**Background**

Pressing plants mould CDs and DVD halves faster than they can finish them by hand. They need an inline optical disc finishing line. It takes hot discs from one injection moulder, cools them, sputters aluminium on them, lacquers or bonds them, cures them under ultraviolet light, inspects them and stacks them.

**Goals**

- One CD every 4 s, or one bonded DVD every 7 s.
- At least 20 s of cooling in filtered air before coating.
- Discs spun at up to 5,000 rpm, reached in 0.5 s.
- Output in stacks of 200, with room for 50 minutes of CDs and rejects kept apart. No disc drops more than 30 mm.
- A full stack comes out at the front without tools, while vacuum and the other drives stay on.
- One person can open the sputter source for a new target with its water and power connected.

**Constraints**

- 80 lines a year.
- Disc: 120 mm across, 1.2 mm thick, 15 mm hole, 16 g. It may be touched only inside 33 mm. Metal covers 38 to 118 mm.
- The moulder's robot lays discs flat, 1,105 mm above the floor, at least 1 m outside the cabinet.
- Overall at most 3.5 m long, 1.45 m deep and 1.9 m high; at most 1,000 kg.
- 400 V three-phase, at most 25 kW; air at 6 bar, cooling water at 4 bar, argon.
- Operators must not be able to reach moving parts while these run.
- The maker is a process machinery builder with its own sheet metal, welding, machining and assembly shops, and regional suppliers of castings, mouldings, rubber, coatings, electronics and drives.

## Design

## What four seconds allow

A CD makes at least six transfers: into the vacuum and out, to the lacquer, to curing, to inspection and to its stack. At about 1 s each, one robot needs 6 s. The transfers must overlap.

A DVD uses three conveyor places: one for the data half, one for the blank half, and an empty one onto which the blank is turned over. The belt therefore steps every 7/3 = 2.3 s, and 20 s of cooling takes at least nine steps.

Fifty minutes of CDs are 750 discs. Three stacks of 200 fall short, so there are four, and a fifth for rejects.

## Choosing the disc's route

| Task | Chosen | Alternative | Why it loses |
|---|---|---|---|
| Transfers | Five swing arms, each with its own lift | One six-axis robot | Six transfers take 6 s |
| Cooling | Belt with 26 nests at 135 mm pitch | Rotary table with 12 places | 12 × 135/π gives a 516 mm circle, which can't bridge 1 m |
| Vacuum | Small lock on a permanent chamber | Pumping the whole chamber each time | About 2.3 l of gas round the dial at 4.2 l/s takes 2.3/4.2 × ln 10,000 = 5 s to reach 0.1 mbar; the lock holds 0.12 l |
| Stacking | Collar that sinks disc by disc | Fixed spindle | The first disc would fall almost 300 mm |

Thirteen nests lie on the upper run. A disc travels eleven steps to the lock handler: 44 s for a CD, 26 s for a DVD half. The set-down nest is 1,191 mm outside the cabinet.

The lock handler exchanges a bare disc for a metallised one and returns that to its nest. One step later the three-headed main arm collects it. This arm serves belt, left bowl, waiting post and UV table in 60° steps. A short arm crosses between the two bowls. Another takes cured discs to the scanner, and the selector carries them to the output drum.

## One lift unit, five times

All five arms use the same unit below the deck, so its motors and slides stay under the discs; only the lock beam's column is longer. Two 16 mm shafts guide a carriage over 30 mm. A hollow column turns in a crossed roller bearing and carries hoses and leads.

| Move | Needed | Available |
|---|---|---|
| Lift 30 mm in 0.15 s | 7 kg × (9.8 + 5.3) m/s² = 106 N | 360 N rated |
| Lock beam, half a turn in 0.4 s | 2 × 0.7 kg × 0.21² m² × 79 rad/s² = 4.9 N m for the lids | 24 N m rated |
| Same move, peak speed | 2 × 180°/0.4 s = 900°/s | 900°/s |
| Belt, one step in 0.5 s | 324° of pulley, 1,296°/s at peak | 1,800°/s |
| Disc to 5,000 rpm in 0.5 s | 2.9 × 10⁻⁵ kg m² × 1,047 rad/s² = 0.03 N m, and about as much again for the chuck | 1.27 N m rated |

Speed, not torque, limits the lock beam. The belt gets a 10:1 gearhead, because the arms' 20:1 unit stops at 900°/s.

## Keeping air out and metal in place

A three-pocket dial turns inside the chamber. An 80 mm cylinder lifts a disc carrier against the underside of the lock. At 6 bar it gives 3.0 kN. Air in the vented lock pushes back over the 133 mm seal with π/4 × 133² × 0.1 = 1.4 kN, so 1.6 kN remains on the O-ring. The lift is 9 of 10 mm.

A second cylinder, at 1 bar, presses the disc against the inner of two copper masks, which leave 38 to 118 mm open. A flat inner mask would touch the disc out to 38 mm, 5 mm too far, so this one touches it only out to 32 mm and steps back by 0.3 mm beyond. The outer mask stays 0.7 mm off the disc's rim: 0.4 mm for warp and 0.3 mm for tilt and tolerances. The target sits on a water-cooled copper plate. The cathode hinges open by 100°, and its hoses and cable hang in a loop beyond the hinge.

## Wet stations and output

Each bowl is a tub of polished stainless steel that lifts off its chuck for cleaning. Lacquer is dosed in the left one and bonding resin in the right one. The UV table has two chucks, so one disc cures while the other is exchanged.

Each stack collar travels 270 mm, enough for 270/1.2 = 225 discs. These weigh 3.6 kg, or 35 N, against 130 N from the lead screw, which holds them without current. A spindle's spigot is 5 mm deep; lifted 6 mm, the rod still passes 3 mm below the drum's ring.

## Materials and processes at 80 a year

Most parts are needed 80 to 400 times a year, which doesn't justify a mould or die-casting tool. Sheet, bar and plate also let stations move when a process changes.

| Pieces | Material | Process and what it asks |
|---|---|---|
| Frame | S235 tube, 60 × 60 × 6 | Sawn, drilled, welded; the wall takes M6 threads |
| Panels, doors, housing | DC01, 2 and 3 mm | Laser cut or punched, bent; corner reliefs at the flanges |
| Deck | 6061, 20 mm | Milled from plate, anodised; shims level it on the welded frame |
| Arms, carriages, heads | 6061 | Laser cut, milled or turned, anodised |
| Columns; dial shaft | 304; 420 | Turned; the dial shaft is hardened and ground for its lip seal |
| Chamber, cover, dial | 6061 | Milled and turned, left bare |
| Bowls | 304, 1.5 and 2 mm | Laser cut, rolled, TIG welded, polished |
| Target; masks and cooling plate | Aluminium 1050; copper | Turned and milled |
| Windows and gate panes | Acrylic, 4 mm | Laser cut |
| Nests and collars | Acetal | Turned |

Servos, gearheads, pumps, valves, lamp, scanner, filters and controls are bought.

## Wires that swing

Seven three-axis amplifiers drive 21 servos, each through one hybrid cable. Hoses and leads for the arms rise through the columns, and all swings are limited. Only the main arm's air supply comes up beside its column, through a spiral hose that takes up its turn. Power enters through a 63 A inlet and a 40 A breaker.

## Building and servicing it

Frame, supplies and lacquer module come first. Lift units and sputter module are built on the bench and fixed to the deck, which is then lowered onto its shims. Stations, conveyor, arms and drum follow, then housing, tunnel and doors. Rear panes come off for target and mask changes.

## Check against the brief

| Target | Verdict |
|---|---|
| CD in 4 s, DVD in 7 s | To be tested. The main arm's four lifts and two 60° swings take about 1.1 s, without waiting for its neighbours; a time plan for lock, bowls and bonding has to be worked out first |
| 20 s of cooling | Met: 26 s for a DVD half, under HEPA filters in tunnel and cabinet; disc temperature to be tested |
| 5,000 rpm in 0.5 s | Met on torque and speed: the servo reaches 5,000 rpm, and the vacuum pad can pass on 0.13 N m to the disc |
| Stacks of 200, 50 minutes | Met: 225 on each, 900 good discs, 60 minutes |
| Drop of 30 mm | Met: about 26 mm |
| Stack out without tools, rest powered | **Missed**: a stack comes out without tools, but an open gate stops the stack lifts and every servo except the dial's, because a hand can reach as far as the main arm; vacuum, dial and fans stay on |
| Source opened by one person, connected | To be tested: the hinge holds 12 N m against an estimated 10 |
| Disc contact | **Missed** in one place: the cups that turn a DVD's blank half hold it 32 and 52 mm from its centre, where it carries no data |
| Metal area | To be tested: the masks measure 38 and 118 mm, but stand 0.3 and 0.7 mm off the disc there, so some metal can creep under their edges |
| Set-down point | Met: 1,105 mm high, 1,191 mm outside |
| Size | Met as drawn: 3.13 × 1.30 × 1.71 m, with grips, inlet and beacon; the front guard may add 0.15 m of depth |
| Mass | Not shown: the estimate of 900 kg leaves out the front guard; pieces and guard must be added up |
| Supply | Met: 400 V; 8 kW for sputtering, 2 for the lamp, 5.2 for servos and 2.1 for the rest make 17.3 kW, or about 20 of 25 kW with losses; air, water and argon as given |
| No reach to moving parts | **Missed** |
| 80 a year | Not shown: the processes need no moulds or casting dies, but the shops' hours for each line are still to be worked out |

The reach to moving parts is the serious miss. The perforated doors and the gates have coded switches, but the bowls and nearby arms stand behind an open front. That makes cleaning easy, but the line needs a clear guard there before it may run with people nearby, with a door that stays locked until arms and chucks stand still; a light curtain can't stop a thrown disc. A hand in an open gate can also reach the unload arm at the scanner, and the main arm, UV table and left bowl, all within 0.6 m of the last gate. They would run on if a gate stopped only selector and stack lifts. An open gate therefore brakes every servo except that of the enclosed dial, and then takes their torque. A test has to show that they stand still before a hand gets there. The selector's arm comes within 60 mm of the gates, which a hand at 1.6 m/s crosses in under 0.04 s. Unless switch, relay and braking together are faster, each gate needs a lock that opens only at standstill; the model has none yet. The line pauses while a stack comes out, and it is for the buyer to accept that or not. The tunnel's open end must lie inside the moulder's own guard.

Other trade-offs remain. Arms overlap, and only the control keeps them apart; three interlocks are set, those for the other shared stations are still to be worked out, and all must be tested. While a gate is open, the belt stands and the moulder has to hold its discs back. The first gate opens by only 65°. Some metal passes the outer mask's vents and the gap below it, and must be cleaned off the port wall and the carriers at each mask change.

## Hands too near, cups too far out

The front guard isn't yet in the model that follows. It has to close the front from the gates past both bowls, also below the blue cover, and still let the bowls out for cleaning. Its panes must catch a disc that leaves a chuck at 5,000 rpm with 4 J. Its shape, door and lock are still to be worked out.

The nest hides the blank half's middle from the flipper's cups, so the buyer must say whether they may hold it further out.

The guard holds up the release, and so do the gates' stopping time, the interlocks, the time plan, the mass, the shops' hours, the tests in the table and the buyer's two answers.

design.py (build123d, millimetres) builds the pieces and their assembly, and ends with product, the parts list, where each made piece names the folder of its shop programs. Its other words: bodies: what moves as one, the first standing still; joins: how the copies of a body hold; joints: a tree, each at 0 in the pose drawn; stops: copies that meet at the end of a range; couples: gears, screws, belts and cables; followers: pushed along until they touch; cables: drawn only; order: each copy with the way it comes from, and how far; show: about six seconds of the product at work; yearly: how many are made in a year; spec: the ratings, loads, sizes and flows of such a product; drives: what moves each axis; tools: tool points with their payload. Part 1 of 7:

FILE: design.py
"""Inline optical disc finishing line: cooling conveyor, sputter unit, two spin bowls, UV cure, scanner and output drum."""
import math
from collections import defaultdict

from build123d import *


def polar(r, angle, about=(0, 0)):
    return about[0] + r * math.cos(math.radians(angle)), about[1] + r * math.sin(math.radians(angle))


def circle_of(r, count, first=0, about=(0, 0)):
    return [polar(r, first + k * 360 / count, about) for k in range(count)]


# ---------------------------------------------------------------- cabinet
HALF = 930  # half the front's length
DEPTH = 1090
DECK_Z, DECK_T = 1000, 20  # height above the floor
UNDER = DECK_Z - DECK_T
PLINTH_Z, BASE_Z = 675, 100
SHEET, PLATE = 2, 3  # the two gauges of the casing
TUBE, TUBE_WALL, TUBE_R = 60, 6, 9  # frame section, with a wall that takes M6
DOOR_DEEP = 20
FRAME_Y = DOOR_DEEP + 2  # the frame's front face
FRONT_Y, MIDDLE_Y, TIE_Y, REAR_Y = FRAME_Y + TUBE / 2, 450, 640, DEPTH - SHEET - TUBE / 2  # rails
RIGHT_X = HALF - SHEET - TUBE / 2
LEFT_X, END_X, SPLIT_X, PUMP_X = -RIGHT_X, -390, -10, 450  # END_X closes the 1350 main frame
SHIM_D, SHIM_T = 30, 2  # laminated shims level the deck on the welded frame
LOW_Z, MID_Z, TOP_Z = BASE_Z + TUBE / 2, PLINTH_Z - SHEET - TUBE / 2, UNDER - SHIM_T - TUBE / 2  # middles of the three tiers
FLOOR_Z = BASE_Z + TUBE + PLATE
SPAN_Y = (FRONT_Y + TUBE / 2, REAR_Y - TUBE / 2)
FEET_X, PAD, PAD_T, FOOT_H = (-860, SPLIT_X, 860), 40, 20, 35
CROSS_X = (LEFT_X, END_X, SPLIT_X, PUMP_X, RIGHT_X)
PANEL_Y = (180, 930)  # screws of the floor and the side panels
DECK_SCREWS_Y, DECK_SCREWS_X, END_SCREWS_Y = (240, 700, 1000), (160, 810), (520, 1000)
DECK_HOLE, DECK_RECESS = 8, (15, 9)  # wide, so that the screws find their threads
END_RAIL_Y = 420
REAR_SCREWS_X, REAR_TOP_X, SUPPLY_SCREWS_X, SEAM_OFF = (-200, 300, 800), (100, 790), (-800, -490), 15
PLINTH_SCREWS_X, DRUM_SCREWS_X, RACK_SCREWS_X = (-850, -100), (-700, -330), (-800, -160)
LEFT_CLEATS_Y, RIGHT_CLEATS_Y, CLEAT, CLEAT_T, CLEAT_SCREW = (290, 680, 1040), (840, 1040), 40, 5, 22  # angles that take the housing's screws
GAP = 2  # shut line on each side of a door

# doors: left edge, right edge, top
SEAM_X, DOORS_X = SPLIT_X - TUBE / 2, 465
LEFT_DOOR, RIGHT_DOOR, PLINTH_DOOR = (SEAM_X + GAP, DOORS_X - GAP, DECK_Z - GAP), (DOORS_X + GAP, HALF, DECK_Z - GAP), (-HALF, SEAM_X - GAP, PLINTH_Z - SHEET - GAP)
LEFT_FIELD, RIGHT_FIELD, FIELD_Z = (82, 437), (487, 852), (160, 948)  # lower end
VENT_D, VENT_PITCH = 9, 16
PULL, PULL_RIM, PULL_DEEP, PULL_Z, PULL_OFF = (95, 40), 7, 16, 915, 85
PULL_CUT = (PULL[0] - PULL_RIM, PULL[1] - PULL_RIM)
HINGE_IN, HINGE_OUT, KNUCKLE, LUG_T, EAR_T, HINGE_PIN = 6, 7, 12, 12, 6, 5
EAR_EARTH = (28, 16)
DOOR_HINGES_Z, PLINTH_HINGES_Z = (230, 798), (230, 555)  # the lower hinges
CATCHES_X, PLINTH_CATCH_X = (DOORS_X - 35, DOORS_X + 35), -90
LOCK_X, LOCK_Z, LOCK_FLATS, CAM_Y, CAM_L, CAM_T, KEEPER, KEEPER_T = -87, 240, 20.1, 30, 42, 4, 30, 4  # quarter-turn lock of the switchgear's door
GUARD_BLOCK, GUARD_HOLES, GUARD_GAP = (36, 26, 13), [(-11, 0), (11, 0)], 3  # coded switches and actuators: they trip within 8
PULLS_X = (DOORS_X - PULL_OFF, DOORS_X + PULL_OFF)
DOOR_SWITCHES_X, DOOR_SWITCH_Z = [x + side * (GUARD_BLOCK[1] + GUARD_GAP) for x, side in zip(PULLS_X, (-1, 1))], TOP_Z + 5
FLAP_X, FLAP_WING, FLAP_TOP_X = (-130, SEAM_X - 3), (-141, 48), (-123, -58)  # the narrow panel is a flap, flush with the doors; its wing leaves room for the last gate
FLAP_PIVOT, FLAP_HINGES_Z, FLAP_OPEN, FLAP_PULL, FLAP_PULL_X = (SEAM_X - 10, 9), (720, 960), 97, (76, 40), -86  # concealed hinges
FLAP_CATCH_X, FLAP_SWITCH = -102, (-104, 33)  # a magnet on a cleat under the deck, and a coded switch on the plinth
REAR_VENTS = [(x, z) for x in range(-190, 761, 190) for z in range(240, 521, 40)]
SUPPLY_VENTS, REAR_PULLS = [(x, z) for x in (-760, -570) for z in range(240, 401, 40)], [(-100, 760), (600, 760)]
INLET, MAIN_SWITCH, MEDIA = (-520, 500), (-720, 500), (800, 620)  # on the supply plate, and the hoses' gland in the right panel
MOULDER_SOCKET, SOCKET_DEEP = (-720, 575), 30  # on the supply plate, for the moulder's handshake and stop circuit
PANEL_EARTH, DECK_EARTH = (-620, 585), (75, 320)
INLET_D, INLET_DEEP, INLET_FLANGE, INLET_SCREWS = 76, 45, 6, circle_of(60, 4, 45)  # IEC 60309 panel inlet, 63 A

# upper housing
FACE_Y, ROOF_Z = 240, 1560
OPENING_X, OPENING_Z, POST_X = (-883, 831), 1400, -900
PANE_T, LAP = 4, 13
LEFT_PANE_X, RIGHT_PANE_X, RIGHT_PANE_Z, PANE_STRIP = -87, 626, 1225, 16
SILL_Z = 1135
REAR_WINDOWS, REAR_SEAM_X, SIDE_WINDOW = ((-870, -36), (16, 880)), 509, (300, 1030)  # the side window's size
REAR_LAP, REAR_PANE_SCREWS_X = 24, ((-860, -453, -46), (40, 480), (540, 870))  # the rear panes come off to change target and masks
MONITOR_X, MONITOR_Z, CASE, CASE_DEEP = 468, 1567, (380, 288), 35
BEZEL, SCREEN, MONITOR_BODY, VESA = (327, 252), (304, 228), (312, 238), 100  # VESA 100
MONITOR_PLUG = (MONITOR_X + VESA, MONITOR_Z - 80)
STOP_AT, START_AT, BEACON_AT, BUTTON_HOLE = (-740, 1513), (15, 1463), (866, 290), 22.5  # IEC 60947 22 mm holes
FILTER, FILTER_AT, FILTER_FLANGE, INTAKE_D = (1170, 570, 125), (255, 665), 25, 300  # it drops into the roof from above
EXHAUST_AT, EXHAUST_D, EXHAUST_Z, BLOWER_D, BLOWER_H, BLOWER_SCREWS = (-740, 586), 80, 1195, 220, 70, circle_of(90, 4, 45)  # 150 m3/h pass the lamp at 9 m/s
HATCH_X, HATCH_Y, HATCH_T, HATCH_LAP, HATCH_KNOB_X = (-880, 190), (255, 345), 3, 20, 15  # over the wiring of the header
HATCH_SCREWS = [(x, sum(HATCH_Y) / 2) for x in (HATCH_X[0] + HATCH_LAP / 2, HATCH_X[1] - HATCH_LAP / 2)]
FASCIA_SCREWS = [(-865, 1500), (-55, 1543)]
FILTER_SCREWS = [(FILTER_AT[0] + i * (FILTER[0] / 2 - 60), FILTER_AT[1] + j * (FILTER[1] + FILTER_FLANGE) / 2) for i in (-1, 0, 1) for j in (-1, 1)]
NOTCH = (316, 470, 1135)  # the conveyor's way through the right wall
TUNNEL_X, TUNNEL_Y, TUNNEL_Z = 2180, (270, 770), (907, 1288)  # the moulder's robot reaches the last nest through the open end
TOWER_X, TOWER_Z = 1220, (1430, 1633)  # beyond its window the tunnel rises, and carries the fans' box
LOUVRE, LOUVRES_Z = (420, 12, 7), range(1480, 1607, 18)  # length, width, height
ELBOW, ELBOW_D, ELBOW_OUT, ELBOW_DROP, CONDUIT_D, CONDUIT_GLAND = (1314, 1465), 46, 36, 45, 40, (240, 230)  # a conduit hangs from the box
TUNNEL_WINDOW, TUNNEL_LAP, LID_X = (960, 1195, 1015, 1243), 25, TOWER_X - GAP
TUNNEL_SCREWS = [(y, z) for y in (TUNNEL_Y[0] + 25, TUNNEL_Y[1] - 25) for z in (TOP_Z, TUNNEL_Z[1] - 25)]
TAB, TAB_HOLE, LID_KNOB_X = (30, 50, 6), 38, 1190  # lugs under the tunnel's covers
FAN_BOX_SCREWS_X, BOX_LID_SCREWS_X = (1420, 2080), (1260, 2140)
TABS_Y = (TUNNEL_Y[0] + SHEET + TAB_HOLE, TUNNEL_Y[1] - SHEET - TAB_HOLE)
FANS, FAN, FAN_H, FAN_D, FAN_SCREWS = [(1600, 410), (1860, 410)], 200, 90, 170, circle_of(120, 4, 45)  # filtered air blows down on the hot discs
PROP_X, PROP, PROP_WALL, PROP_PLATE = 2060, 40, 3, (60, 130, 8)  # leg under the tunnel's end
HOOD_X, HOOD_Z, HOOD_Y, HOOD_LIP_Z = (585, 802, 945), (1120, 1248, 1306), 232, 1225  # the blue cover
HOOD_POSTS, HOOD_TALL_POST = [(912, 45), (880, 200)], (786, 38)  # the rear post

# ---------------------------------------------------------------- the disc's path
DISC_D, DISC_T, DISC_HOLE, PIN_D, LAND_D = 120, 1.2, 15, 14.9, 32  # ECMA-130 disc; it is touched inside 33 only
DISC_Z = 1104.8  # underside of a disc on any station
LIFT = 30
PAD_SLOT, PAD_PORTS, RUBBER_T = (11.5, 80, 4), (90, 210, 330), 1  # chuck pad
BOWLS, BOWL_H, BOWL_T, BOWL_MOUTH, SPLASH_D, SPLASH_H = [(350, 160), (606, 160)], 100, 1.5, 136, 196, 16  # the chucks' axes; the two bowls meet in front of the bonding handler
BOWL_LOBES = [((-110, -15), 113), ((72, -73), 55), ((0, 0), 102)]  # the left bowl's plan is drawn round three circles, from its chuck
BOWL_OPENING, WELD_GAP = SPLASH_D - 12, 0.2
PIPE, PIPE_Z, DRAIN, DRAIN_R, DRAIN_L = (48.3, 2), (-12, 95), (32, 2), 80, 50  # stand pipe and outlet of a bowl, from the deck
STAR_R, STAR_STEP, STAR_BOWL = 270, 60, -64  # main handler: reach, step, bearing of the left bowl
STAR = polar(-STAR_R, STAR_BOWL, BOWLS[0])
PICK, _, DWELL, UV_LOAD = [polar(STAR_R, STAR_BOWL + k * STAR_STEP, STAR) for k in (1, 0, -1, -2)]
SHORT_R = (BOWLS[1][0] - BOWLS[0][0]) / 2  # reach of the bonding and unload handlers
BOND = (BOWLS[0][0] + SHORT_R, BOWLS[0][1])
UNLOAD_PICK, UNLOAD_DROP = 45, 247
UNLOAD = polar(-SHORT_R, UNLOAD_PICK, UV_LOAD)
SCANNER, SCANNER_ANGLE = polar(SHORT_R, UNLOAD_DROP, UNLOAD), 150
UV_R, UV_ANGLE = 95, 120
UV_TABLE = polar(UV_R, UV_ANGLE, UV_LOAD)
NESTS, NEST_PITCH = 26, 135  # 13 of them are on the upper run
BEAM_R, BEAM_ANGLE = 210, 97  # lock handler
BEAM = polar(BEAM_R, BEAM_ANGLE, (PICK[0] + NEST_PITCH, PICK[1]))
LOCK = polar(BEAM_R, BEAM_ANGLE, BEAM)
DIAL_R, LOCK_ANGLE, CATHODE_ANGLE, PUMP_ANGLE, PUMP_R, CHAMBER_TURN = 100, 210, 90, 330, 110, 12  # bearings in the chamber, and its own on the deck
CHAMBER = polar(-DIAL_R, LOCK_ANGLE + CHAMBER_TURN, LOCK)
CATHODE, TURBO = polar(DIAL_R, CATHODE_ANGLE + CHAMBER_TURN, CHAMBER), polar(PUMP_R, PUMP_ANGLE + CHAMBER_TURN, CHAMBER)
FORELINE = PUMP_ANGLE + CHAMBER_TURN - 90

# output drum
DRUM, DRUM_R, BAND_Z, BAND_T, BAND_ANGLES, SKIRT_ANGLE = (-492, 315), 425, (1107, 1252), 1.5, (191.5, 348.5), 324
GATES, GATE_FIRST, GATE_STEP = 5, 207.5, 23
GATE_ANGLES = [GATE_FIRST + (k + 0.5) * GATE_STEP for k in range(GATES)]
SPINDLE_R = 330  # one spindle behind each gate; the first takes the rejects
DRUM_PLATE, RING_R, SHROUD_R, SHROUD_ANGLES = 6, 400, 190, (175, 325)
DRUM_Z = PLINTH_Z + DRUM_PLATE
SHROUD_H = UNDER - DRUM_Z - 4
GATE_BAR, GATE_PIVOT, GATE_PANE, GATE_PIN, KICK_H = 16, (-72, -404.5), (-4, 153), 8, 46  # the pivot as seen with the gate facing -y
GATE_SCREWS_Z, GATE_STOP, GATE_SWITCH, GATE_SWITCH_D = (705, 927, 1072), (140, -4), (125, -2), 12
GRIP, GRIP_X, GRIP_Z = (14, 60), 135, 1010  # a tab of the same acrylic at each gate's free edge
POST_H, FRICTION_H, FRICTION_GAP = BAND_Z[0] - DRUM_Z, 5, 4  # a squeezed ring on each gate keeps it where it is put
GATE_H = POST_H - FRICTION_GAP
POST_ANGLES, FILLER = (203.2, GATE_ANGLES[-1] + GATE_STEP), 100
SEAT_D, SEAT_WALL, SEAT_H, FOOT_D, FOOT_T, ROD_D, ROD_TOP = 70, 3, 70, 124, 18, 14, 1098  # the rod is stock bar
STACK_COLLAR, STACK_STEM = (42, 8), (30, 30)  # flange and stem: diameter, height
FORK_Z, FORK_T, STACK_TRAVEL = DRUM_Z + SEAT_H + FOOT_T + STACK_STEM[1], 10, 270  # the fork's upper face, lowered
STACK_GUIDE, STACK_GUIDE_D, STACK_BUSH, BUSH_PROUD = (-14, 80), 12, (21, 57), 5  # from the spindle, with y toward the drum's axis
STACK_SCREW, LEAD_SCREW, STEPPER, STEPPER_SCREWS = (-20, 112), (8, 2, 335), (42.3, 70), circle_of(15.5 * math.sqrt(2), 4, 45)  # Tr8 x 2 on a NEMA 17
LEAD_NUT, LEAD_NUT_FLANGE, LEAD_NUT_SCREWS = 10.2, (22, 5), circle_of(8, 2)
BUSH_Z, GUIDE_TOP, STEADY_T = FORK_Z + BUSH_PROUD - STACK_BUSH[1], FORK_Z + BUSH_PROUD + STACK_TRAVEL, 10
LID_SCREWS = [polar(412, a) for a in range(210, 331, 40)]
STACK_PIN_D, STACK_PIN_H, STACK_FOOT_D, STACK_FOOT_T = ROD_D, 196, 76, 12
STACK_PINS = [(-632, 50), (-647, 174), (-498, 40), (-503, 178), (-420, 195), (-371, 54), (-340, 192), (-262, 60), (-256, 160), (-187, 120), (-117, 194)]
STACKED = 72  # discs on the second spindle
STUD, STUD_L = 10, 14  # threaded ends of rods and posts

# lift-and-swing unit
GUIDE_D, GUIDES, GUIDE_L, BUSH_D, BUSH_L, BUFFER_T = 16, [(-56, 0), (56, 0)], 108, 28, 70, 4
CARRIAGE_T, CARRIAGE_Z, FOOT_PLATE_T, SCREW_AT = 40, 920, 12, (0, 68)
NUT_D, NUT_FLANGE, NUT_SCREWS, BALL_SCREW_D, LEAD = 24, 40, circle_of(16, 4, 45), 12, 10
COLUMN_D, COLUMN_SEAT, COLUMN_BORE, COLUMN_Z, WINDOW_Z, WINDOW_D = 28, 25, 13, 926, 968, 12
SET_ON_FLAT = (12, 21)  # two set screws on a servo shaft, from its flange
GEAR_KEY, GEAR_KEY_Z = (5, 5, 20), 5  # DIN 6885 key of a gearhead's shaft: width, height, length; its place from the flange
GEAR_SLOT = GEAR_KEY_Z + GEAR_KEY[2] + 0.5  # the slot for that key ends so far from the flange
ROLLER, CAP_D, BEARING_CAP_SCREWS = (25, 41, 8), 62, circle_of(26, 4, 45)
WIPER_D, GROMMET_D = 32, 16
PRESS = 0.01  # interference of the bearing seats, k5 and N7
CIRCLIP_SLOT = 1.3  # DIN 471, 25 x 1.2
EXTERNAL_CIRCLIP_T = 1.2  # ring thickness
EXTERNAL_CIRCLIP_LUG = 4.4  # height of the lugs, across the ring
EXTERNAL_CIRCLIP_B = 3  # ring's width opposite the gap
EXTERNAL_CIRCLIP_HOLE = 2  # plier holes
EXTERNAL_CIRCLIP_WIDE = 4  # width of a lug, along the ring
EXTERNAL_CIRCLIP_GROOVE = 23.9  # groove diameter
EXTERNAL_CIRCLIP_GAP = 4.2  # gap between the lugs, fitted
HUB_D, HUB_H, HUB_SET, HUB_SCREWS, HUB_DOWEL, DIMPLE = 56, 20, 9, circle_of(20, 4, 45), (0, 20), 2
KEY, KEY_DEEP, KEYWAY_R = (8, 7, 18), 4, 15.8  # DIN 6885 key of a hub: width, height, length; its depth in the shaft, and the floor of the hub's keyway
ARM_Z, ARM_T, ARM_W, STAR_DISC_R = 1162, 10, 36, 110
HEAD_D, HEAD_H, HEAD_SCREWS, PLENUM, HEAD_CORD = 48, 17, circle_of(20, 2), (30, 3), 1.5
CUPS, CUP_H, CUP_GIVE = circle_of(12, 3, 90), 10, 1  # the cups meet the disc 1 before the lift ends
LOCK_LID_D, LOCK_LID_T, LID_CAP, LID_CAP_T = 146, 13, (54, 42), 14
LID_PORT, LID_PORT_Y, LID_VALVE = 4, 10.5, (13, 36)  # the cups' only way out of the lock leads through a vacuum-tight valve on the lid's cap
FLOAT, BALL_H, COMPENSATOR_D = 10, 8, 14  # each lid hangs on a ball joint and a sprung slide, so that it lies flat on its seal with 8 of travel to spare
BEAM_RISE = LID_CAP_T + BALL_H + FLOAT
BOARD, BOARD_T, BOARD_R, BOARD_BEARING, STANDOFF = (76, 50), 1.6, 54, 150, 10
BOARD_HOLES = [(i * (BOARD[0] / 2 - 4), j * (BOARD[1] / 2 - 4)) for i in (-1, 1) for j in (-1, 1)]
BOARD_INLET, BOARD_OUTLETS = (0, 15), [(22, -15), (0, -15), (-22, -15)]
EJECTORS_R, EJECTORS_BEARING, EJECTOR_SCREWS, EJECTOR_PITCH, EJECTORS_H = 58, 40, [(-32, 0), (32, 0)], 17, 42
STAR_FILTER, STAR_FILTERS_R, STAR_FILTERS, FILTER_OUTLET, PUSH_IN = (30, 70), 58, (-50, -90, -130), (17, 56), (12, 14)  # a vacuum filter for each head: size, places, and its side port
COIL_RING, COIL_PITCH, UPPER_COIL, LOWER_COIL = 115, 5, (26, ARM_T + 30), (20, -24)  # two rings of spiral hose: degrees a turn; radius of the turns and height of their middle
STAR_FEED = polar(64, -132, STAR)  # the star's air comes through the deck here
HOSE_GUARD, HOSE_GUARD_Z, HOSE_GUARD_POSTS = (10, 80, 44), 45, [(45, -12), (45, 12)]  # over the bonding arm, it keeps the hose from the blue cover's lip
# name: axis, bearing of the unit, bearing of the arm
HANDLERS = {"main": (STAR, -4, STAR_BOWL - STAR_STEP / 2), "lock": (BEAM, BEAM_ANGLE - 90, BEAM_ANGLE - 90), "bonding": (BOND, 0, 0),
            "unload": (UNLOAD, 0, 180), "selector": (DRUM, GATE_ANGLES[2] - 180, GATE_ANGLES[2])}

# servo faces: flange, its thickness, pilot, screw places, shaft, shaft's length
BIG, SMALL = (60, 10, 50, circle_of(35, 4, 45), 14, 30), (40, 6, 30, circle_of(23, 2, 45), 8, 22)
SWING_L, INDEX_L, SPIN_L, LIFT_L, ARM_SERVO_L, CHUCK_SERVO_L, UNION_L = 195, 170, 125, 140, 102, 55, 35

# spindle unit
HOUSING_D, HOUSING_L, SPINDLE_BEARING, SHAFT_D, COLLAR = 84, 70, (25, 47, 12), 25, (30, 2.5)
BEARINGS_Z = (-42, -12)
CHUCK_Z, VACUUM_BORE, VACUUM_TOP = UNDER + 6, 10, 1061  # the spin chucks stand on the hollow shafts of their servos
CHUCK_PORT, PORT_R, PORT_L, PORT_SLANT = 4, 10, 45, 9.5
UV_TABLE_Z, UV_TABLE_T, UV_CHUCK_Z = 1072, 8, 1082
HUB_Z = UV_TABLE_Z - HUB_H
POT_D, POT_BORE, POT_BOSS, POT_FLOOR, POT_TOP = 134, 124, (56, 14), 3, 1110  # a black pot round each chuck runs 1 under the lamp's hood
HOOD_GAP, LAMP_HOOD_T, LAMP_D, LAMP_H, LAMP_FLANGE, LAMP_SPIGOT = 1, 6, 126, 130, (166, 6), 90
LAMP_Z, LAMP_SCREWS, LAMP_POSTS = POT_TOP + HOOD_GAP + LAMP_HOOD_T, circle_of(75, 4, 15), [(93, 0), (-20, 168), (-20, -168)]
LAMP_HOOD = [(-105, -100), (-40, -185), (0, -185), (110, -20), (110, 20), (0, 185), (-40, 185), (-105, 100)]
SCANNER_SCREWS = [(62, -32), (62, 32)]

# sputter unit
CHAMBER_D, CHAMBER_BORE, CHAMBER_Z, CHAMBER_FLOOR, CHAMBER_H, COVER_T = 400, 352, 1060, 18, 52, 15
COVER_SCREWS, CHAMBER_POSTS = circle_of(191, 6), circle_of(165, 3, 30)
PORT_D, PUMP_PORT, CORD = 124, 70, 3  # DN63 pump port
COVER_SEAL, LOCK_SEAL, CATHODE_SEAL, PUMP_SEAL, WATER_SEAL, INSULATOR_SEAL = 358, 130, 150, 80, 132, 140  # bores of the O-rings
DOVETAIL_D, DOVETAIL_ANGLE = 137, 60  # undercut seat of the seal that hangs under the lock's port: its lip keeps the ring in
DIAL_D, DIAL_Z, DIAL_T, POCKET_D, DIAL_PIN = 346, 1088, 12, 126.5, (8.5, 0)
CARRIER_D, CARRIER_RIM, CARRIER_LAND, FREE_LIFT = 142, 4, 16.8, 1
STROKE = 10  # of the two cylinders
LOCK_LIFT = CHAMBER_Z + CHAMBER_H - DIAL_Z - DIAL_T - CARRIER_RIM  # the carrier meets the cover with 1 of stroke to spare
CYLINDER, CYLINDER_L, CYLINDER_SCREWS, LIFTER_Z = 95.5, 60, [(i * 36, j * 36) for i in (-1, 1) for j in (-1, 1)], 1079
PUMP_SCREWS = circle_of(55, 4, 45)
GAUGE_AT, VENT_AT, ARGON_AT, RETURN_R, RETURN_ANGLE = polar(150, 3), polar(150, 346), polar(150, 30), 160, 331
PASSAGE, LOCK_VALVE_THREAD, LOCK_VALVE_OUT, LOCK_VALVE_DROP = 8, 12, 22, 60  # DN8: the lock's 0.12 l is at 0.1 mbar in half a second
GAUGE_H, LOCK_GAUGE = 60, (-16, -30, LOCK_VALVE_OUT)  # on the lock's side of its valve: the lifter drops, and the lid rises, only at the right pressure
CATHODE_D, ANODE_H, ANODE_BORE, ANODE_FLAT, CAP_SCREWS = 170, 45, 134, 90, circle_of(80, 8, 22.5)
NOSE, CLAMP_AT, ACTUATOR_X = (128, 40), (146, 0), 109
CATHODE_SWITCH = (ACTUATOR_X, 35)
INSULATOR_T, COOLER_T, MAGNET_H, WELL_H, YOKE_T, CAP_T, STACK_D, STACK_PLAY = 8, 16, 15, 15.5, 10, 12, 149, 0.3
MAGNETS, CHANNEL, CHANNEL_FIRST, CHANNEL_STEP, CHANNEL_ARCS = [(128, 110), (50, 20)], 6, 30, 4, 5  # the water runs in a spiral of half circles between the magnets
CHANNEL_ENDS = [(0, -(CHANNEL_FIRST + k * CHANNEL_STEP) * (-1) ** k) for k in range(CHANNEL_ARCS + 1)]
YOKE_PORTS = [CHANNEL_ENDS[0], CHANNEL_ENDS[-1], (40, 0)]
TARGET_T, TARGET_DISH, TARGET_SCREWS, TARGET_SEAT = 17, 7, circle_of(58.5, 8), 5
MASK_Z, MASK_SEAT, MASK_OFF, CERAMIC, DARK_SPACE = -16, 12, (0.3, 0.7), (16, 30), 2.5  # MASK_OFF: how far the inner mask's rim and the outer mask stay off the disc; no plasma burns in a gap of 2.5
MASK_RECESS, MASK_GAP, MASK_SCREWS, MASK_THREAD = (146, 5), 0.5, circle_of(68.5, 4, 45), 7  # the outer mask's seat; the anode keeps the metal off its screws
MASK_VENTS, MASK_VENT_D, MASK_VENT_Z, CATHODE_PORT = 24, 4, -8, 130  # with the disc lifted, gas passes through the skirt and down the port, whose wall stops the metal
MASK_LIFT = round(CHAMBER_Z + CHAMBER_H + COVER_T + MASK_Z - DIAL_Z - CARRIER_LAND - DISC_T, 1)  # the disc meets the inner mask with 4 of stroke to spare
CATHODE_LOOP = -300  # hoses and power cable come down beyond the opened cathode, and hang in a loop over its hinge
CATHODE_AXIS, CATHODE_OPEN, LEAF_SCREWS, ANODE_SCREWS = (-112, 14), 100, [(-132, -20), (-132, 20)], [(-18, 36), (18, 36)]

# cooling conveyor and flipper
BELT_PITCH, PULLEY_TEETH, BELT_W, BELT_BACK, BELT_LAND, BELT_TOOTH, CARRIER_H, NEST_H = 5, 30, 15, 1.2, 0.6, 2.1, 8, 12  # HTD 5M
PITCH_R = BELT_PITCH * PULLEY_TEETH / (2 * math.pi)
CENTRES = (NESTS * NEST_PITCH - BELT_PITCH * PULLEY_TEETH) / 2
IDLER_X, BELT_Y, AXLE_Z = 470, PICK[1], DISC_Z - NEST_H - CARRIER_H - BELT_BACK - PITCH_R
DRIVE_X = IDLER_X + CENTRES
CHEEK_T, CHEEK_GAP, CHEEK_X, CHEEK_Z, CHEEK_FOOT, CHEEK_FEET_X = 4, 40, (440, DRIVE_X + 40), 1100, 36, (520, 850)
NEST_D, NEST_FOOT = CHEEK_GAP - 0.3, 7  # the cheeks guide the nests within 0.15
BED_X, BED_T, BED_SCREWS_X = (505, DRIVE_X - 37), 12, (540, 870, 1250, 1650)
BED_Z = AXLE_Z + PITCH_R - BELT_LAND - BELT_TOOTH - BED_T  # the belt's teeth slide on the bed, which holds the nests level with the stations
IDLER_BEARING = (12, 28, 8)
FLIP_X, FLIP_Y, FLIP_Z = PICK[0] + 4.5 * NEST_PITCH, BELT_Y + 88, DISC_Z + DISC_T / 2
FLIP_SCREWS = [(FLIP_X - 14, 1034), (FLIP_X + 14, 1034)]
# The flipper lays a DVD's blank half, which carries no data, on the nest ahead; the moulder has left that one empty.
FLIP_REST = -4  # parked, the cups lie 4 under the passing discs
PADDLE_T, PADDLE_CUPS, PADDLE_SCREWS = 10, [(NEST_PITCH / 2, -56), (NEST_PITCH / 2, -36)], [(-10, -15), (10, -15)]

# front of the deck
DOSERS, DOSER_Z, DOSER_ARM_Z, DOSER_ARM_T = [(100, 58), (856, 58)], 1108, 1120, 10
DOSER_R = math.dist(DOSERS[0], BOWLS[0])
DOSER_FEET = [(-12, 50), (12, 50)]
NEEDLE_H = 18  # with its check valve
IONISER_POST, IONISER_X, IONISER_Z, IONISER = (30, 42), (7, 372), 1142, (24, 18)
GUARD_X, GUARD_Y, GUARD_Z, GUARD_SCREWS = (-82, 6), 135, 1155, [(-68, 116), (-8, 116)]
SHIELD_X, SHIELD_Y, SHIELD_Z, SHIELD_POST = (384, 524), (26, 70), (1142, 1174), (BOND[0], 44)  # an acrylic shield in front of the bonding handler's hub
CABLE_HOLES = {"left doser": (48, 108), "right doser": (850, 152), "conveyor": (845, 480), "cathode": (850, 1005), "header": (850, 290), "lamp": (-270, 705), "scanner": (-295, 280), "lock": (440, 670),
               "roughing": polar(CHAMBER_D / 2 + LOCK_VALVE_OUT, LOCK_ANGLE + CHAMBER_TURN, CHAMBER), "sensors": (845, 700)}
CABLE_HOLE_D, SMALL_HOLES, SMALL_HOLE_D = 30, [polar(53, 210, UV_TABLE), STAR_FEED], 18
DECK_OUTLINE = [(FLAP_X[0] + 2, FRAME_Y), (HALF - SHEET, FRAME_Y), (HALF - SHEET, DEPTH - SHEET), (END_X - TUBE / 2, DEPTH - SHEET), (END_X - TUBE / 2, 410), (-560, 410),
                (-560, 230), (-330, 172), (-215, 135), (-136, 100), (-136, 72)]

# electrical rack and supplies
RACK_X, RACK_Y, RACK_FOOT = (-860, -70), MIDDLE_Y - TUBE / 2, 40
AMPLIFIER, AMPLIFIERS_X, AMPLIFIER_Z = (80, 170, 190), range(-780, -200, 92), 470
RAIL_X, RAIL_Z, RAIL_SCREWS_X = (-840, -70), 270, (-828, -470, -95)  # EN 60715 rail, 35 x 7.5
ON_RAIL = {"Terminal block": (-805, 60, 50), "Main breaker": (-747, 54, 70), "Control breaker": (-692, 54, 70), "Contactor": (-636, 55, 95), "Drive breaker": (-523, 54, 70),
           "Sputter breaker": (-468, 54, 70), "Lamp breaker": (-413, 54, 70), "Safety relay": (-362, 45, 110), "Control supply": (-299, 80, 120), "Line PLC": (-210, 96, 100),
           "Sputter PLC": (-116, 90, 85), "Pump starter": (-166, 22.5, 110), "Fuse module": (-104, 45, 70)}  # middle, width, depth
SHORT_RAIL_X, SHORT_RAIL_SCREWS_X, ON_SHORT_RAIL = (-180, -76), (-168, -92), ("Pump starter", "Fuse module")  # level with the amplifiers
PAIRS, EARTH_AT = {"Contactor": 57, "Pump starter": 24}, (-848, 335)  # from the first of a pair to the second
ON_FLOOR = {"Backing pump": ([(200, 800), (680, 800)], 240, 380), "Sputter supply": ([(-645, 760)], 430, 460), "Lamp ballast": ([(-190, 760)], 200, 360)}  # places, width, depth

# lacquer module behind the left door, air panel and water panel behind the right one
MODULE_X, MODULE_Y, MODULE_T = (105, 505), (120, 560), 8
MODULE_Z, MODULE_SCREWS = FLOOR_Z + MODULE_T, [(x, y) for x in (MODULE_X[0] + 14, MODULE_X[1] - 14) for y in (270, 530)]
TANKS, TANK_D, TANK_WALL, TANK_H, TANK_FLANGE, TANK_SCREWS = [(205, 345), (395, 345)], 150, 2, 260, 184, circle_of(84, 3, 90)  # 4 l of lacquer for the left bowl, 4 l of bonding resin for the right
TANK_LID_T, TANK_SPIGOT, TANK_SENSOR, TANK_PORTS = 10, 6, (-36, -28), {"drain": ((25, 15), DRAIN[0]), "mist": ((-40, 20), 20), "suction": ((5, -50), 4)}
MEDIA_Y, MEDIA_TOP, MEDIA_PANELS, MEDIA_FOOT = 330, 525, {"Air panel": (520, 735), "Water panel": (750, 860)}, 40
UNIT_FOOT, NIPPLE = 16, 10
# Units that stand on two screws: places; width, length and height; ports as (x, y, hose); plug.
ON_MODULE = {"Dosing pump": ([(150, 190), (320, 190)], (60, 90, 100), [(-14, 20, 4), (14, 20, 4)], (0, -25)),
             "Lacquer filter": ([(230, 190), (400, 190)], (60, 60, 150), [(-14, 0, 4), (14, 0, 4)], None),
             "Degasser": ([(470, 190)], (50, 90, 140), [(0, 30, 4), (0, 0, 4)], (0, -30)),
             "Mist extractor": ([(300, 500)], (200, 80, 240), [(-60, 0, 20), (60, 0, 20)], (0, 0))}
ON_PANEL = {"Air panel": {"Air service unit": ([(552, 285)], (50, 140, 60), [(-10, -45, 8), (-10, 45, 8)], (10, 0)),
                          "Air distributor": ([(606, 285)], (24, 140, 24), [(0, 50, 8), (0, 25, 8), (0, 0, 6), (0, -25, 6), (0, -50, 6)], None),
                          "Pressure regulator": ([(650, 240)], (40, 40, 60), [(0, -9, 6), (0, 9, 6)], None),
                          "Lifter valve": ([(692, 300), (719, 300)], (22, 110, 36), [(0, -36, 6), (-4, -10, 6), (4, 14, 6)], (0, 42)),
                          "Ejector terminal": ([(628, 455)], (190, 80, 80), [*[(16 * k - 72, 20, 4) for k in range(10)], (-72, -20, 8)], (72, -20))},
            "Water panel": {"Water valve": ([(778, 270)], (40, 90, 60), [(-6, -28, 10), (6, 28, 10)], (0, 0)),
                            "Flow switch": ([(832, 270)], (40, 90, 45), [(-6, -28, 10), (6, 28, 10)], (0, 0)),
                            "Argon controller": ([(805, 450)], (28, 80, 100), [(-6, -25, 4), (6, 25, 4)], (0, 0))}}
MEDIA_UNITS = {**ON_MODULE, **ON_PANEL["Air panel"], **ON_PANEL["Water panel"]}

PITCHES = {3: 0.5, 4: 0.7, 5: 0.8, 6: 1, 8: 1.25, 10: 1.5, 12: 1.75, 16: 2, 22: 1.5}
CLEAR = {3: 3.4, 4: 4.5, 5: 5.5, 6: 6.6, 8: 9, 10: 11}
CLINCH = {5: (6.4, 8.7, 2), 6: (8.7, 11, 4)}  # self-clinching nuts: hole, body, height
LEAD_IN, WASHER_T, SUNK = 0.5, 1.6, 0.3  # SUNK: how far a countersunk head lies under a face that something passes or rests on
UP, DOWN, FRONT, REAR, LEFT, RIGHT = (0, 0, 1), (0, 0, -1), (0, -1, 0), (0, 1, 0), (-1, 0, 0), (1, 0, 0)
LOW = (Align.CENTER, Align.CENTER, Align.MIN)
CUT = Mode.SUBTRACT


# ---------------------------------------------------------------- features
def at(points, z):
    return [(x, y, z) for x, y in points]


def moved(points, about, angle=0):
    """Points of a pattern, turned by angle and set about a centre."""
    return [polar(y, angle + 90, polar(x, angle, about)) for x, y in points]


def block(x0, x1, y0, y1, z0, z1, mode=Mode.ADD):
    with Locations((x0, y0, z0)):
        Box(x1 - x0, y1 - y0, z1 - z0, align=Align.MIN, mode=mode)


def pegs(d, length, points, along=UP, mode=Mode.ADD):
    with Locations(*[Plane(p, z_dir=along).location for p in points]):
        Cylinder(d / 2, length, align=LOW, mode=mode)


def holes(d, depth, points, along=UP):
    pegs(d, depth, points, along, CUT)


def tapped(size, depth, points, along=UP):
    """Blind threads, with the core hole two pitches deeper."""
    holes(size, depth, points, along)
    holes(round(size - PITCHES[size], 1), depth + 2 * PITCHES[size], points, along)


def lead_in(d, points, along):
    """Chamfers the mouths of seats."""
    with Locations(*[Plane(p, z_dir=along).location for p in points]):
        Cone(d / 2 + LEAD_IN, d / 2 - LEAD_IN, 2 * LEAD_IN, align=LOW, mode=CUT)


def countersunk(size, depth, points, along=DOWN, under=0):
    """For ISO 10642 heads, flush with the face or so far under it."""
    with Locations(*[Plane(p, z_dir=-Vector(along)).location for p in points]):
        CounterSinkHole(CLEAR[size] / 2, 1.12 * size + under, depth, 90)


def outline(points, r=0, z=0):
    face = Face(Wire.make_polygon(at(points, z)))
    return face.fillet_2d(r, face.vertices()) if r else face


def plate(points, t, r=0, z=0, mode=Mode.ADD):
    extrude(outline(points, r, z), t, UP, mode=mode)


def oblong(x0, x1, y0, y1):
    return [(x0, y0), (x1, y0), (x1, y1), (x0, y1)]


def centred(size, about=(0, 0)):
    return oblong(about[0] - size[0] / 2, about[0] + size[0] / 2, about[1] - size[1] / 2, about[1] + size[1] / 2)


def turned(*half_section, mode=Mode.ADD):
    """Revolves a half section, given as (diameter, z), about the z axis."""
    revolve(Face(Wire.make_polygon([(d / 2, 0, z) for d, z in half_section])), Axis.Z, mode=mode)


def stud(z, way):
    """Half section of a threaded end with its relief, from the shoulder at z to the axis."""
    return [(STUD - 2.4, z), (STUD - 2.4, z + 3 * way), (STUD, z + 3 * way), (STUD, z + (STUD_L - 1) * way), (STUD - 2, z + STUD_L * way), (0, z + STUD_L * way)]


def circlip_seat(d, z):
    """Half section of a bearing seat with a circlip's groove under the level z, from below."""
    return [(d + PRESS, z - CIRCLIP_SLOT), (EXTERNAL_CIRCLIP_GROOVE, z - CIRCLIP_SLOT), (EXTERNAL_CIRCLIP_GROOVE, z), (d + PRESS, z)]


def bent(line, t, radius=1):
    """Section of sheet that lies left of a line; radius: of the inner bends, in thicknesses."""
    points = [Vector(*p) for p in line]
    ways = [(b - a).normalized() for a, b in zip(points, points[1:])]
    normals = [Vector(-w.Y, w.X) for w in ways]
    mitres = [normals[0], *((a + b) / (1 + a.dot(b)) for a, b in zip(normals, normals[1:])), normals[-1]]
    others = [p + m * t for p, m in zip(points, mitres)]
    face = Face(Wire.make_polygon(points + others[::-1]))
    for k, (a, b) in enumerate(zip(ways, ways[1:]), 1):
        outer, inner = (points[k], others[k]) if a.cross(b).Z > 0 else (others[k], points[k])
        for corner, r in ((outer, (radius + 1) * t), (inner, radius * t)):
            face = face.fillet_2d(r, [face.vertices().sort_by_distance(corner)[0]])
    return face


def profile(section, plane, length):
    extrude(plane * section, length, plane.z_dir)


def fold(a, b, length, t):
    """Bends a flange up along the edge a-b of a sheet that lies on z = 0, left of that edge."""
    edge = Vector(*b) - Vector(*a)
    plane = Plane(Vector(*a), x_dir=Vector(-edge.Y, edge.X), z_dir=edge)
    extrude(plane * outline(oblong(0, 2 * t, 0, t)), edge.length, plane.z_dir, mode=CUT)
    profile(bent([(0, length), (0, 0), (2.5 * t, 0)], t), plane, edge.length)


def tray(corners, deep, t):
    """A sheet with four flanges and square corner reliefs."""
    relief = 2 * t + 1
    plate(corners, t)
    for a, b in zip(corners, corners[1:] + corners[:1]):
        plate(centred((2 * relief, 2 * relief), a), t, mode=CUT)
        inset = (Vector(*b) - Vector(*a)).normalized() * relief
        fold(tuple(Vector(*a) + inset), tuple(Vector(*b) - inset), deep, t)


def sector(r0, r1, angles, z0, z1):
    """Part of a ring about the z axis."""
    section = Face(Wire.make_polygon([(*polar(r, angles[0]), z) for r, z in ((r0, z0), (r1, z0), (r1, z1), (r0, z1))]))
    revolve(section, Axis.Z, angles[1] - angles[0])


def groove(bore, z, about, along):
    """Face groove for an O-ring, which it squeezes by a fifth."""
    with BuildSketch(Plane((*about, z), z_dir=along)) as ring:
        Circle(bore / 2 + 1.3 * CORD)
        Circle(bore / 2, mode=CUT)
    extrude(ring.sketch, 0.8 * CORD, along, mode=CUT)


def dovetail(about):
    """Half-dovetail seat for an O-ring round the lower edge of a port. The air in the lock presses the ring into it."""
    deep = 0.8 * CORD
    mouth = DOVETAIL_D / 2 - deep / math.tan(math.radians(DOVETAIL_ANGLE))
    section = Face(Wire.make_polygon([(about[0] + r, about[1], z) for r, z in ((0, 0), (mouth, 0), (DOVETAIL_D / 2, deep), (0, deep))]))
    revolve(section, Axis((*about, 0), UP), mode=CUT)


def key_shape(key, x, z, thick, mode=Mode.ADD):
    """A round-ended key or its slot: upright, with its middle at z, from x outward."""
    with BuildSketch(Plane.YZ.offset(x)) as shape:
        with Locations((0, z)):
            SlotOverall(key[2], key[0], rotation=90)
    extrude(shape.sketch, thick, RIGHT, mode=mode)


# ---------------------------------------------------------------- frame
def tube(start, end, top=(), bottom=(), front=(), rear=()):
    """Frame tube along x from start to end; each wall's holes as (diameter, x) or (diameter, x, distance from the wall's middle)."""
    with BuildPart() as part:
        with BuildSketch(Plane.YZ.offset(start)):
            RectangleRounded(TUBE, TUBE, TUBE_R)
            RectangleRounded(TUBE - 2 * TUBE_WALL, TUBE - 2 * TUBE_WALL, TUBE_R - TUBE_WALL, mode=CUT)
        extrude(amount=end - start)
        for wall, way in ((top, UP), (bottom, DOWN), (front, FRONT), (rear, REAR)):
            for d, x, *off in wall:
                holes(d, TUBE / 2, [(x, sum(off), 0) if way in (UP, DOWN) else (x, 0, sum(off))], way)
    return part.part


def row(d, places, *off):
    return [(d, x, *off) for x in places]


def make_base_rail():
    return tube(SHEET - HALF, HALF - SHEET, bottom=row(18, FEET_X), rear=row(6, SUPPLY_SCREWS_X + REAR_SCREWS_X))


def make_cross_rail():
    return tube(*SPAN_Y, top=row(6, PANEL_Y), front=row(6, PANEL_Y))


def make_leg():
    return tube(BASE_Z + TUBE, TOP_Z - TUBE / 2)


def make_short_leg():
    return tube(BASE_Z + TUBE, MID_Z - TUBE / 2)


def make_top_side_rail():
    return tube(FRAME_Y, DEPTH - SHEET, top=row(6, DECK_SCREWS_Y), front=row(6, PANEL_Y) + row(6, {y for y, _ in TUNNEL_SCREWS}))


DOOR_SWITCH_SCREWS, FLAP_SWITCH_SCREWS = [(x, DOOR_SWITCH_Z + h) for x in DOOR_SWITCHES_X for h, _ in GUARD_HOLES], moved(GUARD_HOLES, FLAP_SWITCH)


def make_top_long_rail():
    return tube(SPLIT_X + TUBE / 2, RIGHT_X - TUBE / 2, top=row(6, DECK_SCREWS_X), front=row(6, CATCHES_X) + [(4, x, z - TOP_Z) for x, z in DOOR_SWITCH_SCREWS],
                rear=row(6, REAR_TOP_X, SEAM_OFF) + row(6, REAR_TOP_X, -SEAM_OFF))


def make_top_end_rail():
    return tube(END_RAIL_Y, DEPTH - SHEET, top=row(6, END_SCREWS_Y))


def make_top_tie():
    return tube(END_X + TUBE / 2, SPLIT_X - TUBE / 2)


def make_plinth_side_rail():
    return tube(FRAME_Y, DEPTH - SHEET, top=row(6, LEFT_CLEATS_Y), rear=row(6, PANEL_Y))


def make_plinth_long_rail():
    return tube(LEFT_X + TUBE / 2, SEAM_X, top=row(6, PLINTH_SCREWS_X + DRUM_SCREWS_X) + [(4, x, y - FRONT_Y) for x, y in FLAP_SWITCH_SCREWS], front=row(6, (*RACK_SCREWS_X, PLINTH_CATCH_X)))


def make_plinth_rear_rail():
    return tube(LEFT_X + TUBE / 2, END_X - TUBE / 2, rear=row(6, SUPPLY_SCREWS_X))


def make_foot_pad():
    with BuildPart() as pad:
        plate(centred((PAD, PAD)), PAD_T)
        holes(16, PAD_T, [(0, 0, 0)])
    return pad.part


def angle_section(side, t):
    """A piece of angle, as long as its side, with its corner on the z axis."""
    plate([(0, 0), (side, 0), (side, t), (t, t), (t, side), (0, side)], side, z=-side / 2)


def make_lock_keeper():
    with BuildPart() as keeper:
        angle_section(KEEPER, KEEPER_T)
    return keeper.part


def make_wall_cleat():
    with BuildPart() as cleat:
        angle_section(CLEAT, CLEAT_T)
        holes(CLEAR[6], CLEAT_T, [(HALF - PLATE - RIGHT_X, 0, 0)], REAR)
        holes(6, CLEAT_T, [(0, CLEAT_SCREW, 0)], RIGHT)
    return cleat.part


def make_levelling_foot():
    with BuildPart() as foot:
        turned((0, 0), (80, 0), (80, 5), (30, 22), (16, 22), (16, FOOT_H + 100), (0, FOOT_H + 100))
        plate(circle_of(13.85, 6), 9, z=FOOT_H - 9)
    return foot.part


def floor_screws(name):
    places, width, depth = ON_FLOOR[name]
    return [moved(centred((width - 24, depth + 24)), place) for place in places]


FLOOR_SCREWS = [(x, y) for x in (LEFT_X, SPLIT_X, RIGHT_X) for y in PANEL_Y]
RACK_FEET = [(x, RACK_Y + RACK_FOOT / 2 + PLATE) for x in RACK_SCREWS_X]
UNIT_SCREWS = [p for name in ON_FLOOR for pattern in floor_screws(name) for p in pattern]
MEDIA_FEET = {name: [(x, MEDIA_Y + MEDIA_FOOT / 2 + 2 * PLATE) for x in (left + 20, right - 20)] for name, (left, right) in MEDIA_PANELS.items()}
FLOOR_NUTS = RACK_FEET + UNIT_SCREWS + MODULE_SCREWS + sum(MEDIA_FEET.values(), [])


def make_floor():
    with BuildPart() as floor:
        plate(oblong(2 * SHEET - HALF, HALF - 2 * SHEET, SPAN_Y[0] + 6, SPAN_Y[1] - 6), PLATE, 5)
        holes(7, PLATE, at(FLOOR_SCREWS, 0))
        holes(CLINCH[6][0], PLATE, at(FLOOR_NUTS, 0))
    return floor.part


DECK_SCREWS = [(x, y) for x in (SPLIT_X, RIGHT_X) for y in DECK_SCREWS_Y] + [(x, y) for x in DECK_SCREWS_X for y in (FRONT_Y, REAR_Y)] + [(END_X, y) for y in END_SCREWS_Y]
SPINDLES, TABLE_ANGLE = {"left spin": BOWLS[0], "right spin": BOWLS[1], "scanner": SCANNER}, UV_ANGLE - 180
DRAINS = [(x, y + DRAIN_R) for x, y in BOWLS]
CHEEK_FEET = [(x, BELT_Y + side * (CHEEK_GAP / 2 + CHEEK_FOOT - 12)) for x in CHEEK_FEET_X for side in (-1, 1)]
LAMP = polar(UV_R, UV_ANGLE, UV_TABLE)
RIGHT_WALL_SCREWS, FLAP_CLEAT_SCREW = [(RIGHT_X, y) for y in RIGHT_CLEATS_Y], (FLAP_CATCH_X, FRAME_Y + HALF - PLATE - RIGHT_X)
DECK_STUDS = HOOD_POSTS + [HOOD_TALL_POST, IONISER_POST, SHIELD_POST, DWELL] + moved(LAMP_POSTS, LAMP, UV_ANGLE)

def make_deck():
    with BuildPart() as deck:
        plate(DECK_OUTLINE, DECK_T, 8)
        holes(DECK_HOLE, DECK_T, at(DECK_SCREWS, 0))
        holes(*DECK_RECESS, at(DECK_SCREWS, DECK_T), DOWN)
        for axis, bearing, _ in HANDLERS.values():
            holes(WIPER_D, DECK_T, at([axis], 0))
            countersunk(8, DECK_T, at(moved(GUIDES, axis, bearing), DECK_T))
        for axis, bearing in [(axis, 0) for axis in SPINDLES.values()] + [(UV_TABLE, TABLE_ANGLE)]:
            holes(BIG[2], DECK_T, at([axis], 0))
            holes(5, DECK_T, at(moved(BIG[3], axis, bearing), 0))
        with BuildSketch():  # lifters, dial drive and turbo pump hang through
            with Locations(CHAMBER):
                Circle(62)
            with Locations(LOCK, CATHODE, TURBO):
                Circle(76)
        extrude(amount=DECK_T, mode=CUT)
        holes(CLEAR[8], DECK_T, at(moved(CHAMBER_POSTS, CHAMBER, CHAMBER_TURN), 0))
        holes(CABLE_HOLE_D, DECK_T, at(CABLE_HOLES.values(), 0))
        holes(SMALL_HOLE_D, DECK_T, at(SMALL_HOLES, 0))
        holes(DRAIN[0] + 2, DECK_T, at(DRAINS, 0))
        holes(STUD, DECK_T, at(DECK_STUDS, 0))
        holes(6, DECK_T, at(CHEEK_FEET + RIGHT_WALL_SCREWS + [DECK_EARTH, FLAP_CLEAT_SCREW], 0))
        holes(5, DECK_T, at(GUARD_SCREWS + moved(SCANNER_SCREWS, SCANNER, SCANNER_ANGLE) + [p for doser in DOSERS for p in moved(DOSER_FEET, doser)], 0))
    return deck.part


# ---------------------------------------------------------------- panels and doors
# Upright sheets are drawn flat: x or y of the machine runs along their x, and height along their y.
PLINTH_SCREWS = [(x, y) for x in PLINTH_SCREWS_X for y in (FRONT_Y, MIDDLE_Y)]
DRUM_SCREWS = [(x, y) for x in DRUM_SCREWS_X for y in (FRONT_Y, MIDDLE_Y)]
LEFT_WALL_SCREWS = [(LEFT_X, y) for y in LEFT_CLEATS_Y]
REAR_SCREWS = [(x, LOW_Z) for x in REAR_SCREWS_X] + [(x, TOP_Z - SEAM_OFF) for x in REAR_TOP_X]
SUPPLY_SCREWS = [(x, z) for x in SUPPLY_SCREWS_X for z in (LOW_Z, MID_Z)]
STEP_X = END_X - TUBE / 2


def make_plinth_top():
    with BuildPart() as top:
        plate([(-HALF, 0), (SEAM_X - 6, 0), (SEAM_X - 6, SPAN_Y[1] - 6), (STEP_X - 6, SPAN_Y[1] - 6), (STEP_X - 6, DEPTH - SHEET), (-HALF, DEPTH - SHEET)], SHEET, 2)
        holes(7, SHEET, at(PLINTH_SCREWS + LEFT_WALL_SCREWS, 0))
        holes(8, SHEET, at(DRUM_SCREWS, 0))
        holes(6, SHEET, at(FLAP_SWITCH_SCREWS, 0))
    return top.part


def make_left_panel():
    with BuildPart() as panel:
        plate(oblong(FRAME_Y, DEPTH, BASE_Z, PLINTH_Z - SHEET - 1), SHEET, 2)
        holes(8, SHEET, [(y, z, 0) for y in PANEL_Y for z in (LOW_Z, MID_Z)])
    return panel.part


def make_right_panel():
    with BuildPart() as panel:
        plate(oblong(FRAME_Y, DEPTH, BASE_Z, DECK_Z - 1), SHEET, 2)
        holes(8, SHEET, [(y, z, 0) for y in PANEL_Y for z in (LOW_Z, TOP_Z)] + at(TUNNEL_SCREWS[::2], 0))
        holes(40.5, SHEET, at([MEDIA, CONDUIT_GLAND], 0))
    return panel.part


def slots(places):
    with BuildSketch() as openings:
        with Locations(*places):
            SlotOverall(150, 8)
    extrude(openings.sketch, SHEET, mode=CUT)


def make_rear_panel():  # it carries nothing, and lifts off by two pulls
    with BuildPart() as panel:
        plate(oblong(STEP_X + 1, HALF - SHEET - 1, BASE_Z, TOP_Z - 1), SHEET, 2)
        holes(8, SHEET, at(REAR_SCREWS, 0))
        for pull in REAR_PULLS:
            plate(centred(PULL_CUT, pull), SHEET, mode=CUT)
        slots(REAR_VENTS)
    return panel.part


def make_supply_plate():
    with BuildPart() as panel:
        plate(oblong(SHEET + 1 - HALF, STEP_X - 1, BASE_Z, PLINTH_Z - 1), SHEET, 2)
        holes(8, SHEET, at(SUPPLY_SCREWS, 0))
        holes(BUTTON_HOLE, SHEET, at([MAIN_SWITCH, MOULDER_SOCKET], 0))
        holes(CLINCH[6][0], SHEET, at([PANEL_EARTH], 0))
        holes(INLET_D + 1, SHEET, at([INLET], 0))
        holes(CLEAR[5], SHEET, at(moved(INLET_SCREWS, INLET), 0))
        slots(SUPPLY_VENTS)
    return panel.part


def vents(field, pull_x):
    """Staggered holes that fill a door's field and leave a border round its pull."""
    rise = VENT_PITCH * math.sqrt(3) / 2
    columns, rows = int((field[1] - field[0] - VENT_D) / VENT_PITCH + 0.5), int((FIELD_Z[1] - FIELD_Z[0] - VENT_D) / rise) + 1
    first = sum(field) / 2 - (columns - 0.5) * VENT_PITCH / 2
    grid = [(first + (i + j % 2 / 2) * VENT_PITCH, FIELD_Z[1] - VENT_D / 2 - j * rise) for j in range(rows) for i in range(columns)]
    return [(x, z) for x, z in grid if abs(x - pull_x) > PULL[0] / 2 + 12 or z < PULL_Z - PULL[1] / 2 - 12]


def door(edges, hinged_x, hinges_z, field=None, pull_x=None):
    """Seen from inside: the machine's x runs along -x."""
    left, right, top = edges
    with BuildPart() as part:
        tray(oblong(-right, -left, BASE_Z, top), DOOR_DEEP, SHEET)
        reach, half = HINGE_IN + KNUCKLE / 2 + 1, LUG_T / 2 + EAR_T + 1.5
        for z in hinges_z:
            block(-hinged_x - reach, -hinged_x + reach, z - half, z + half, 0, DOOR_DEEP, CUT)
        if field:
            border = outline(oblong(-field[1] - 3, 3 - field[0], FIELD_Z[0] - 3, FIELD_Z[1] + 3))
            openings = [Wire.make_circle(VENT_D / 2, Plane((-x, z, 0))) for x, z in vents(field, pull_x)]
            extrude(border, SHEET, UP, mode=CUT)
            extrude(Face(border.outer_wire(), openings + [outline(centred(PULL_CUT, (-pull_x, PULL_Z))).outer_wire()]), SHEET, UP)
        else:
            with BuildSketch() as cut_out:  # for the quarter-turn lock
                with Locations((-LOCK_X, LOCK_Z)):
                    Circle(BUTTON_HOLE / 2)
                    Rectangle(LOCK_FLATS, BUTTON_HOLE + 1, mode=Mode.INTERSECT)
            extrude(cut_out.sketch, SHEET, mode=CUT)
    return part.part
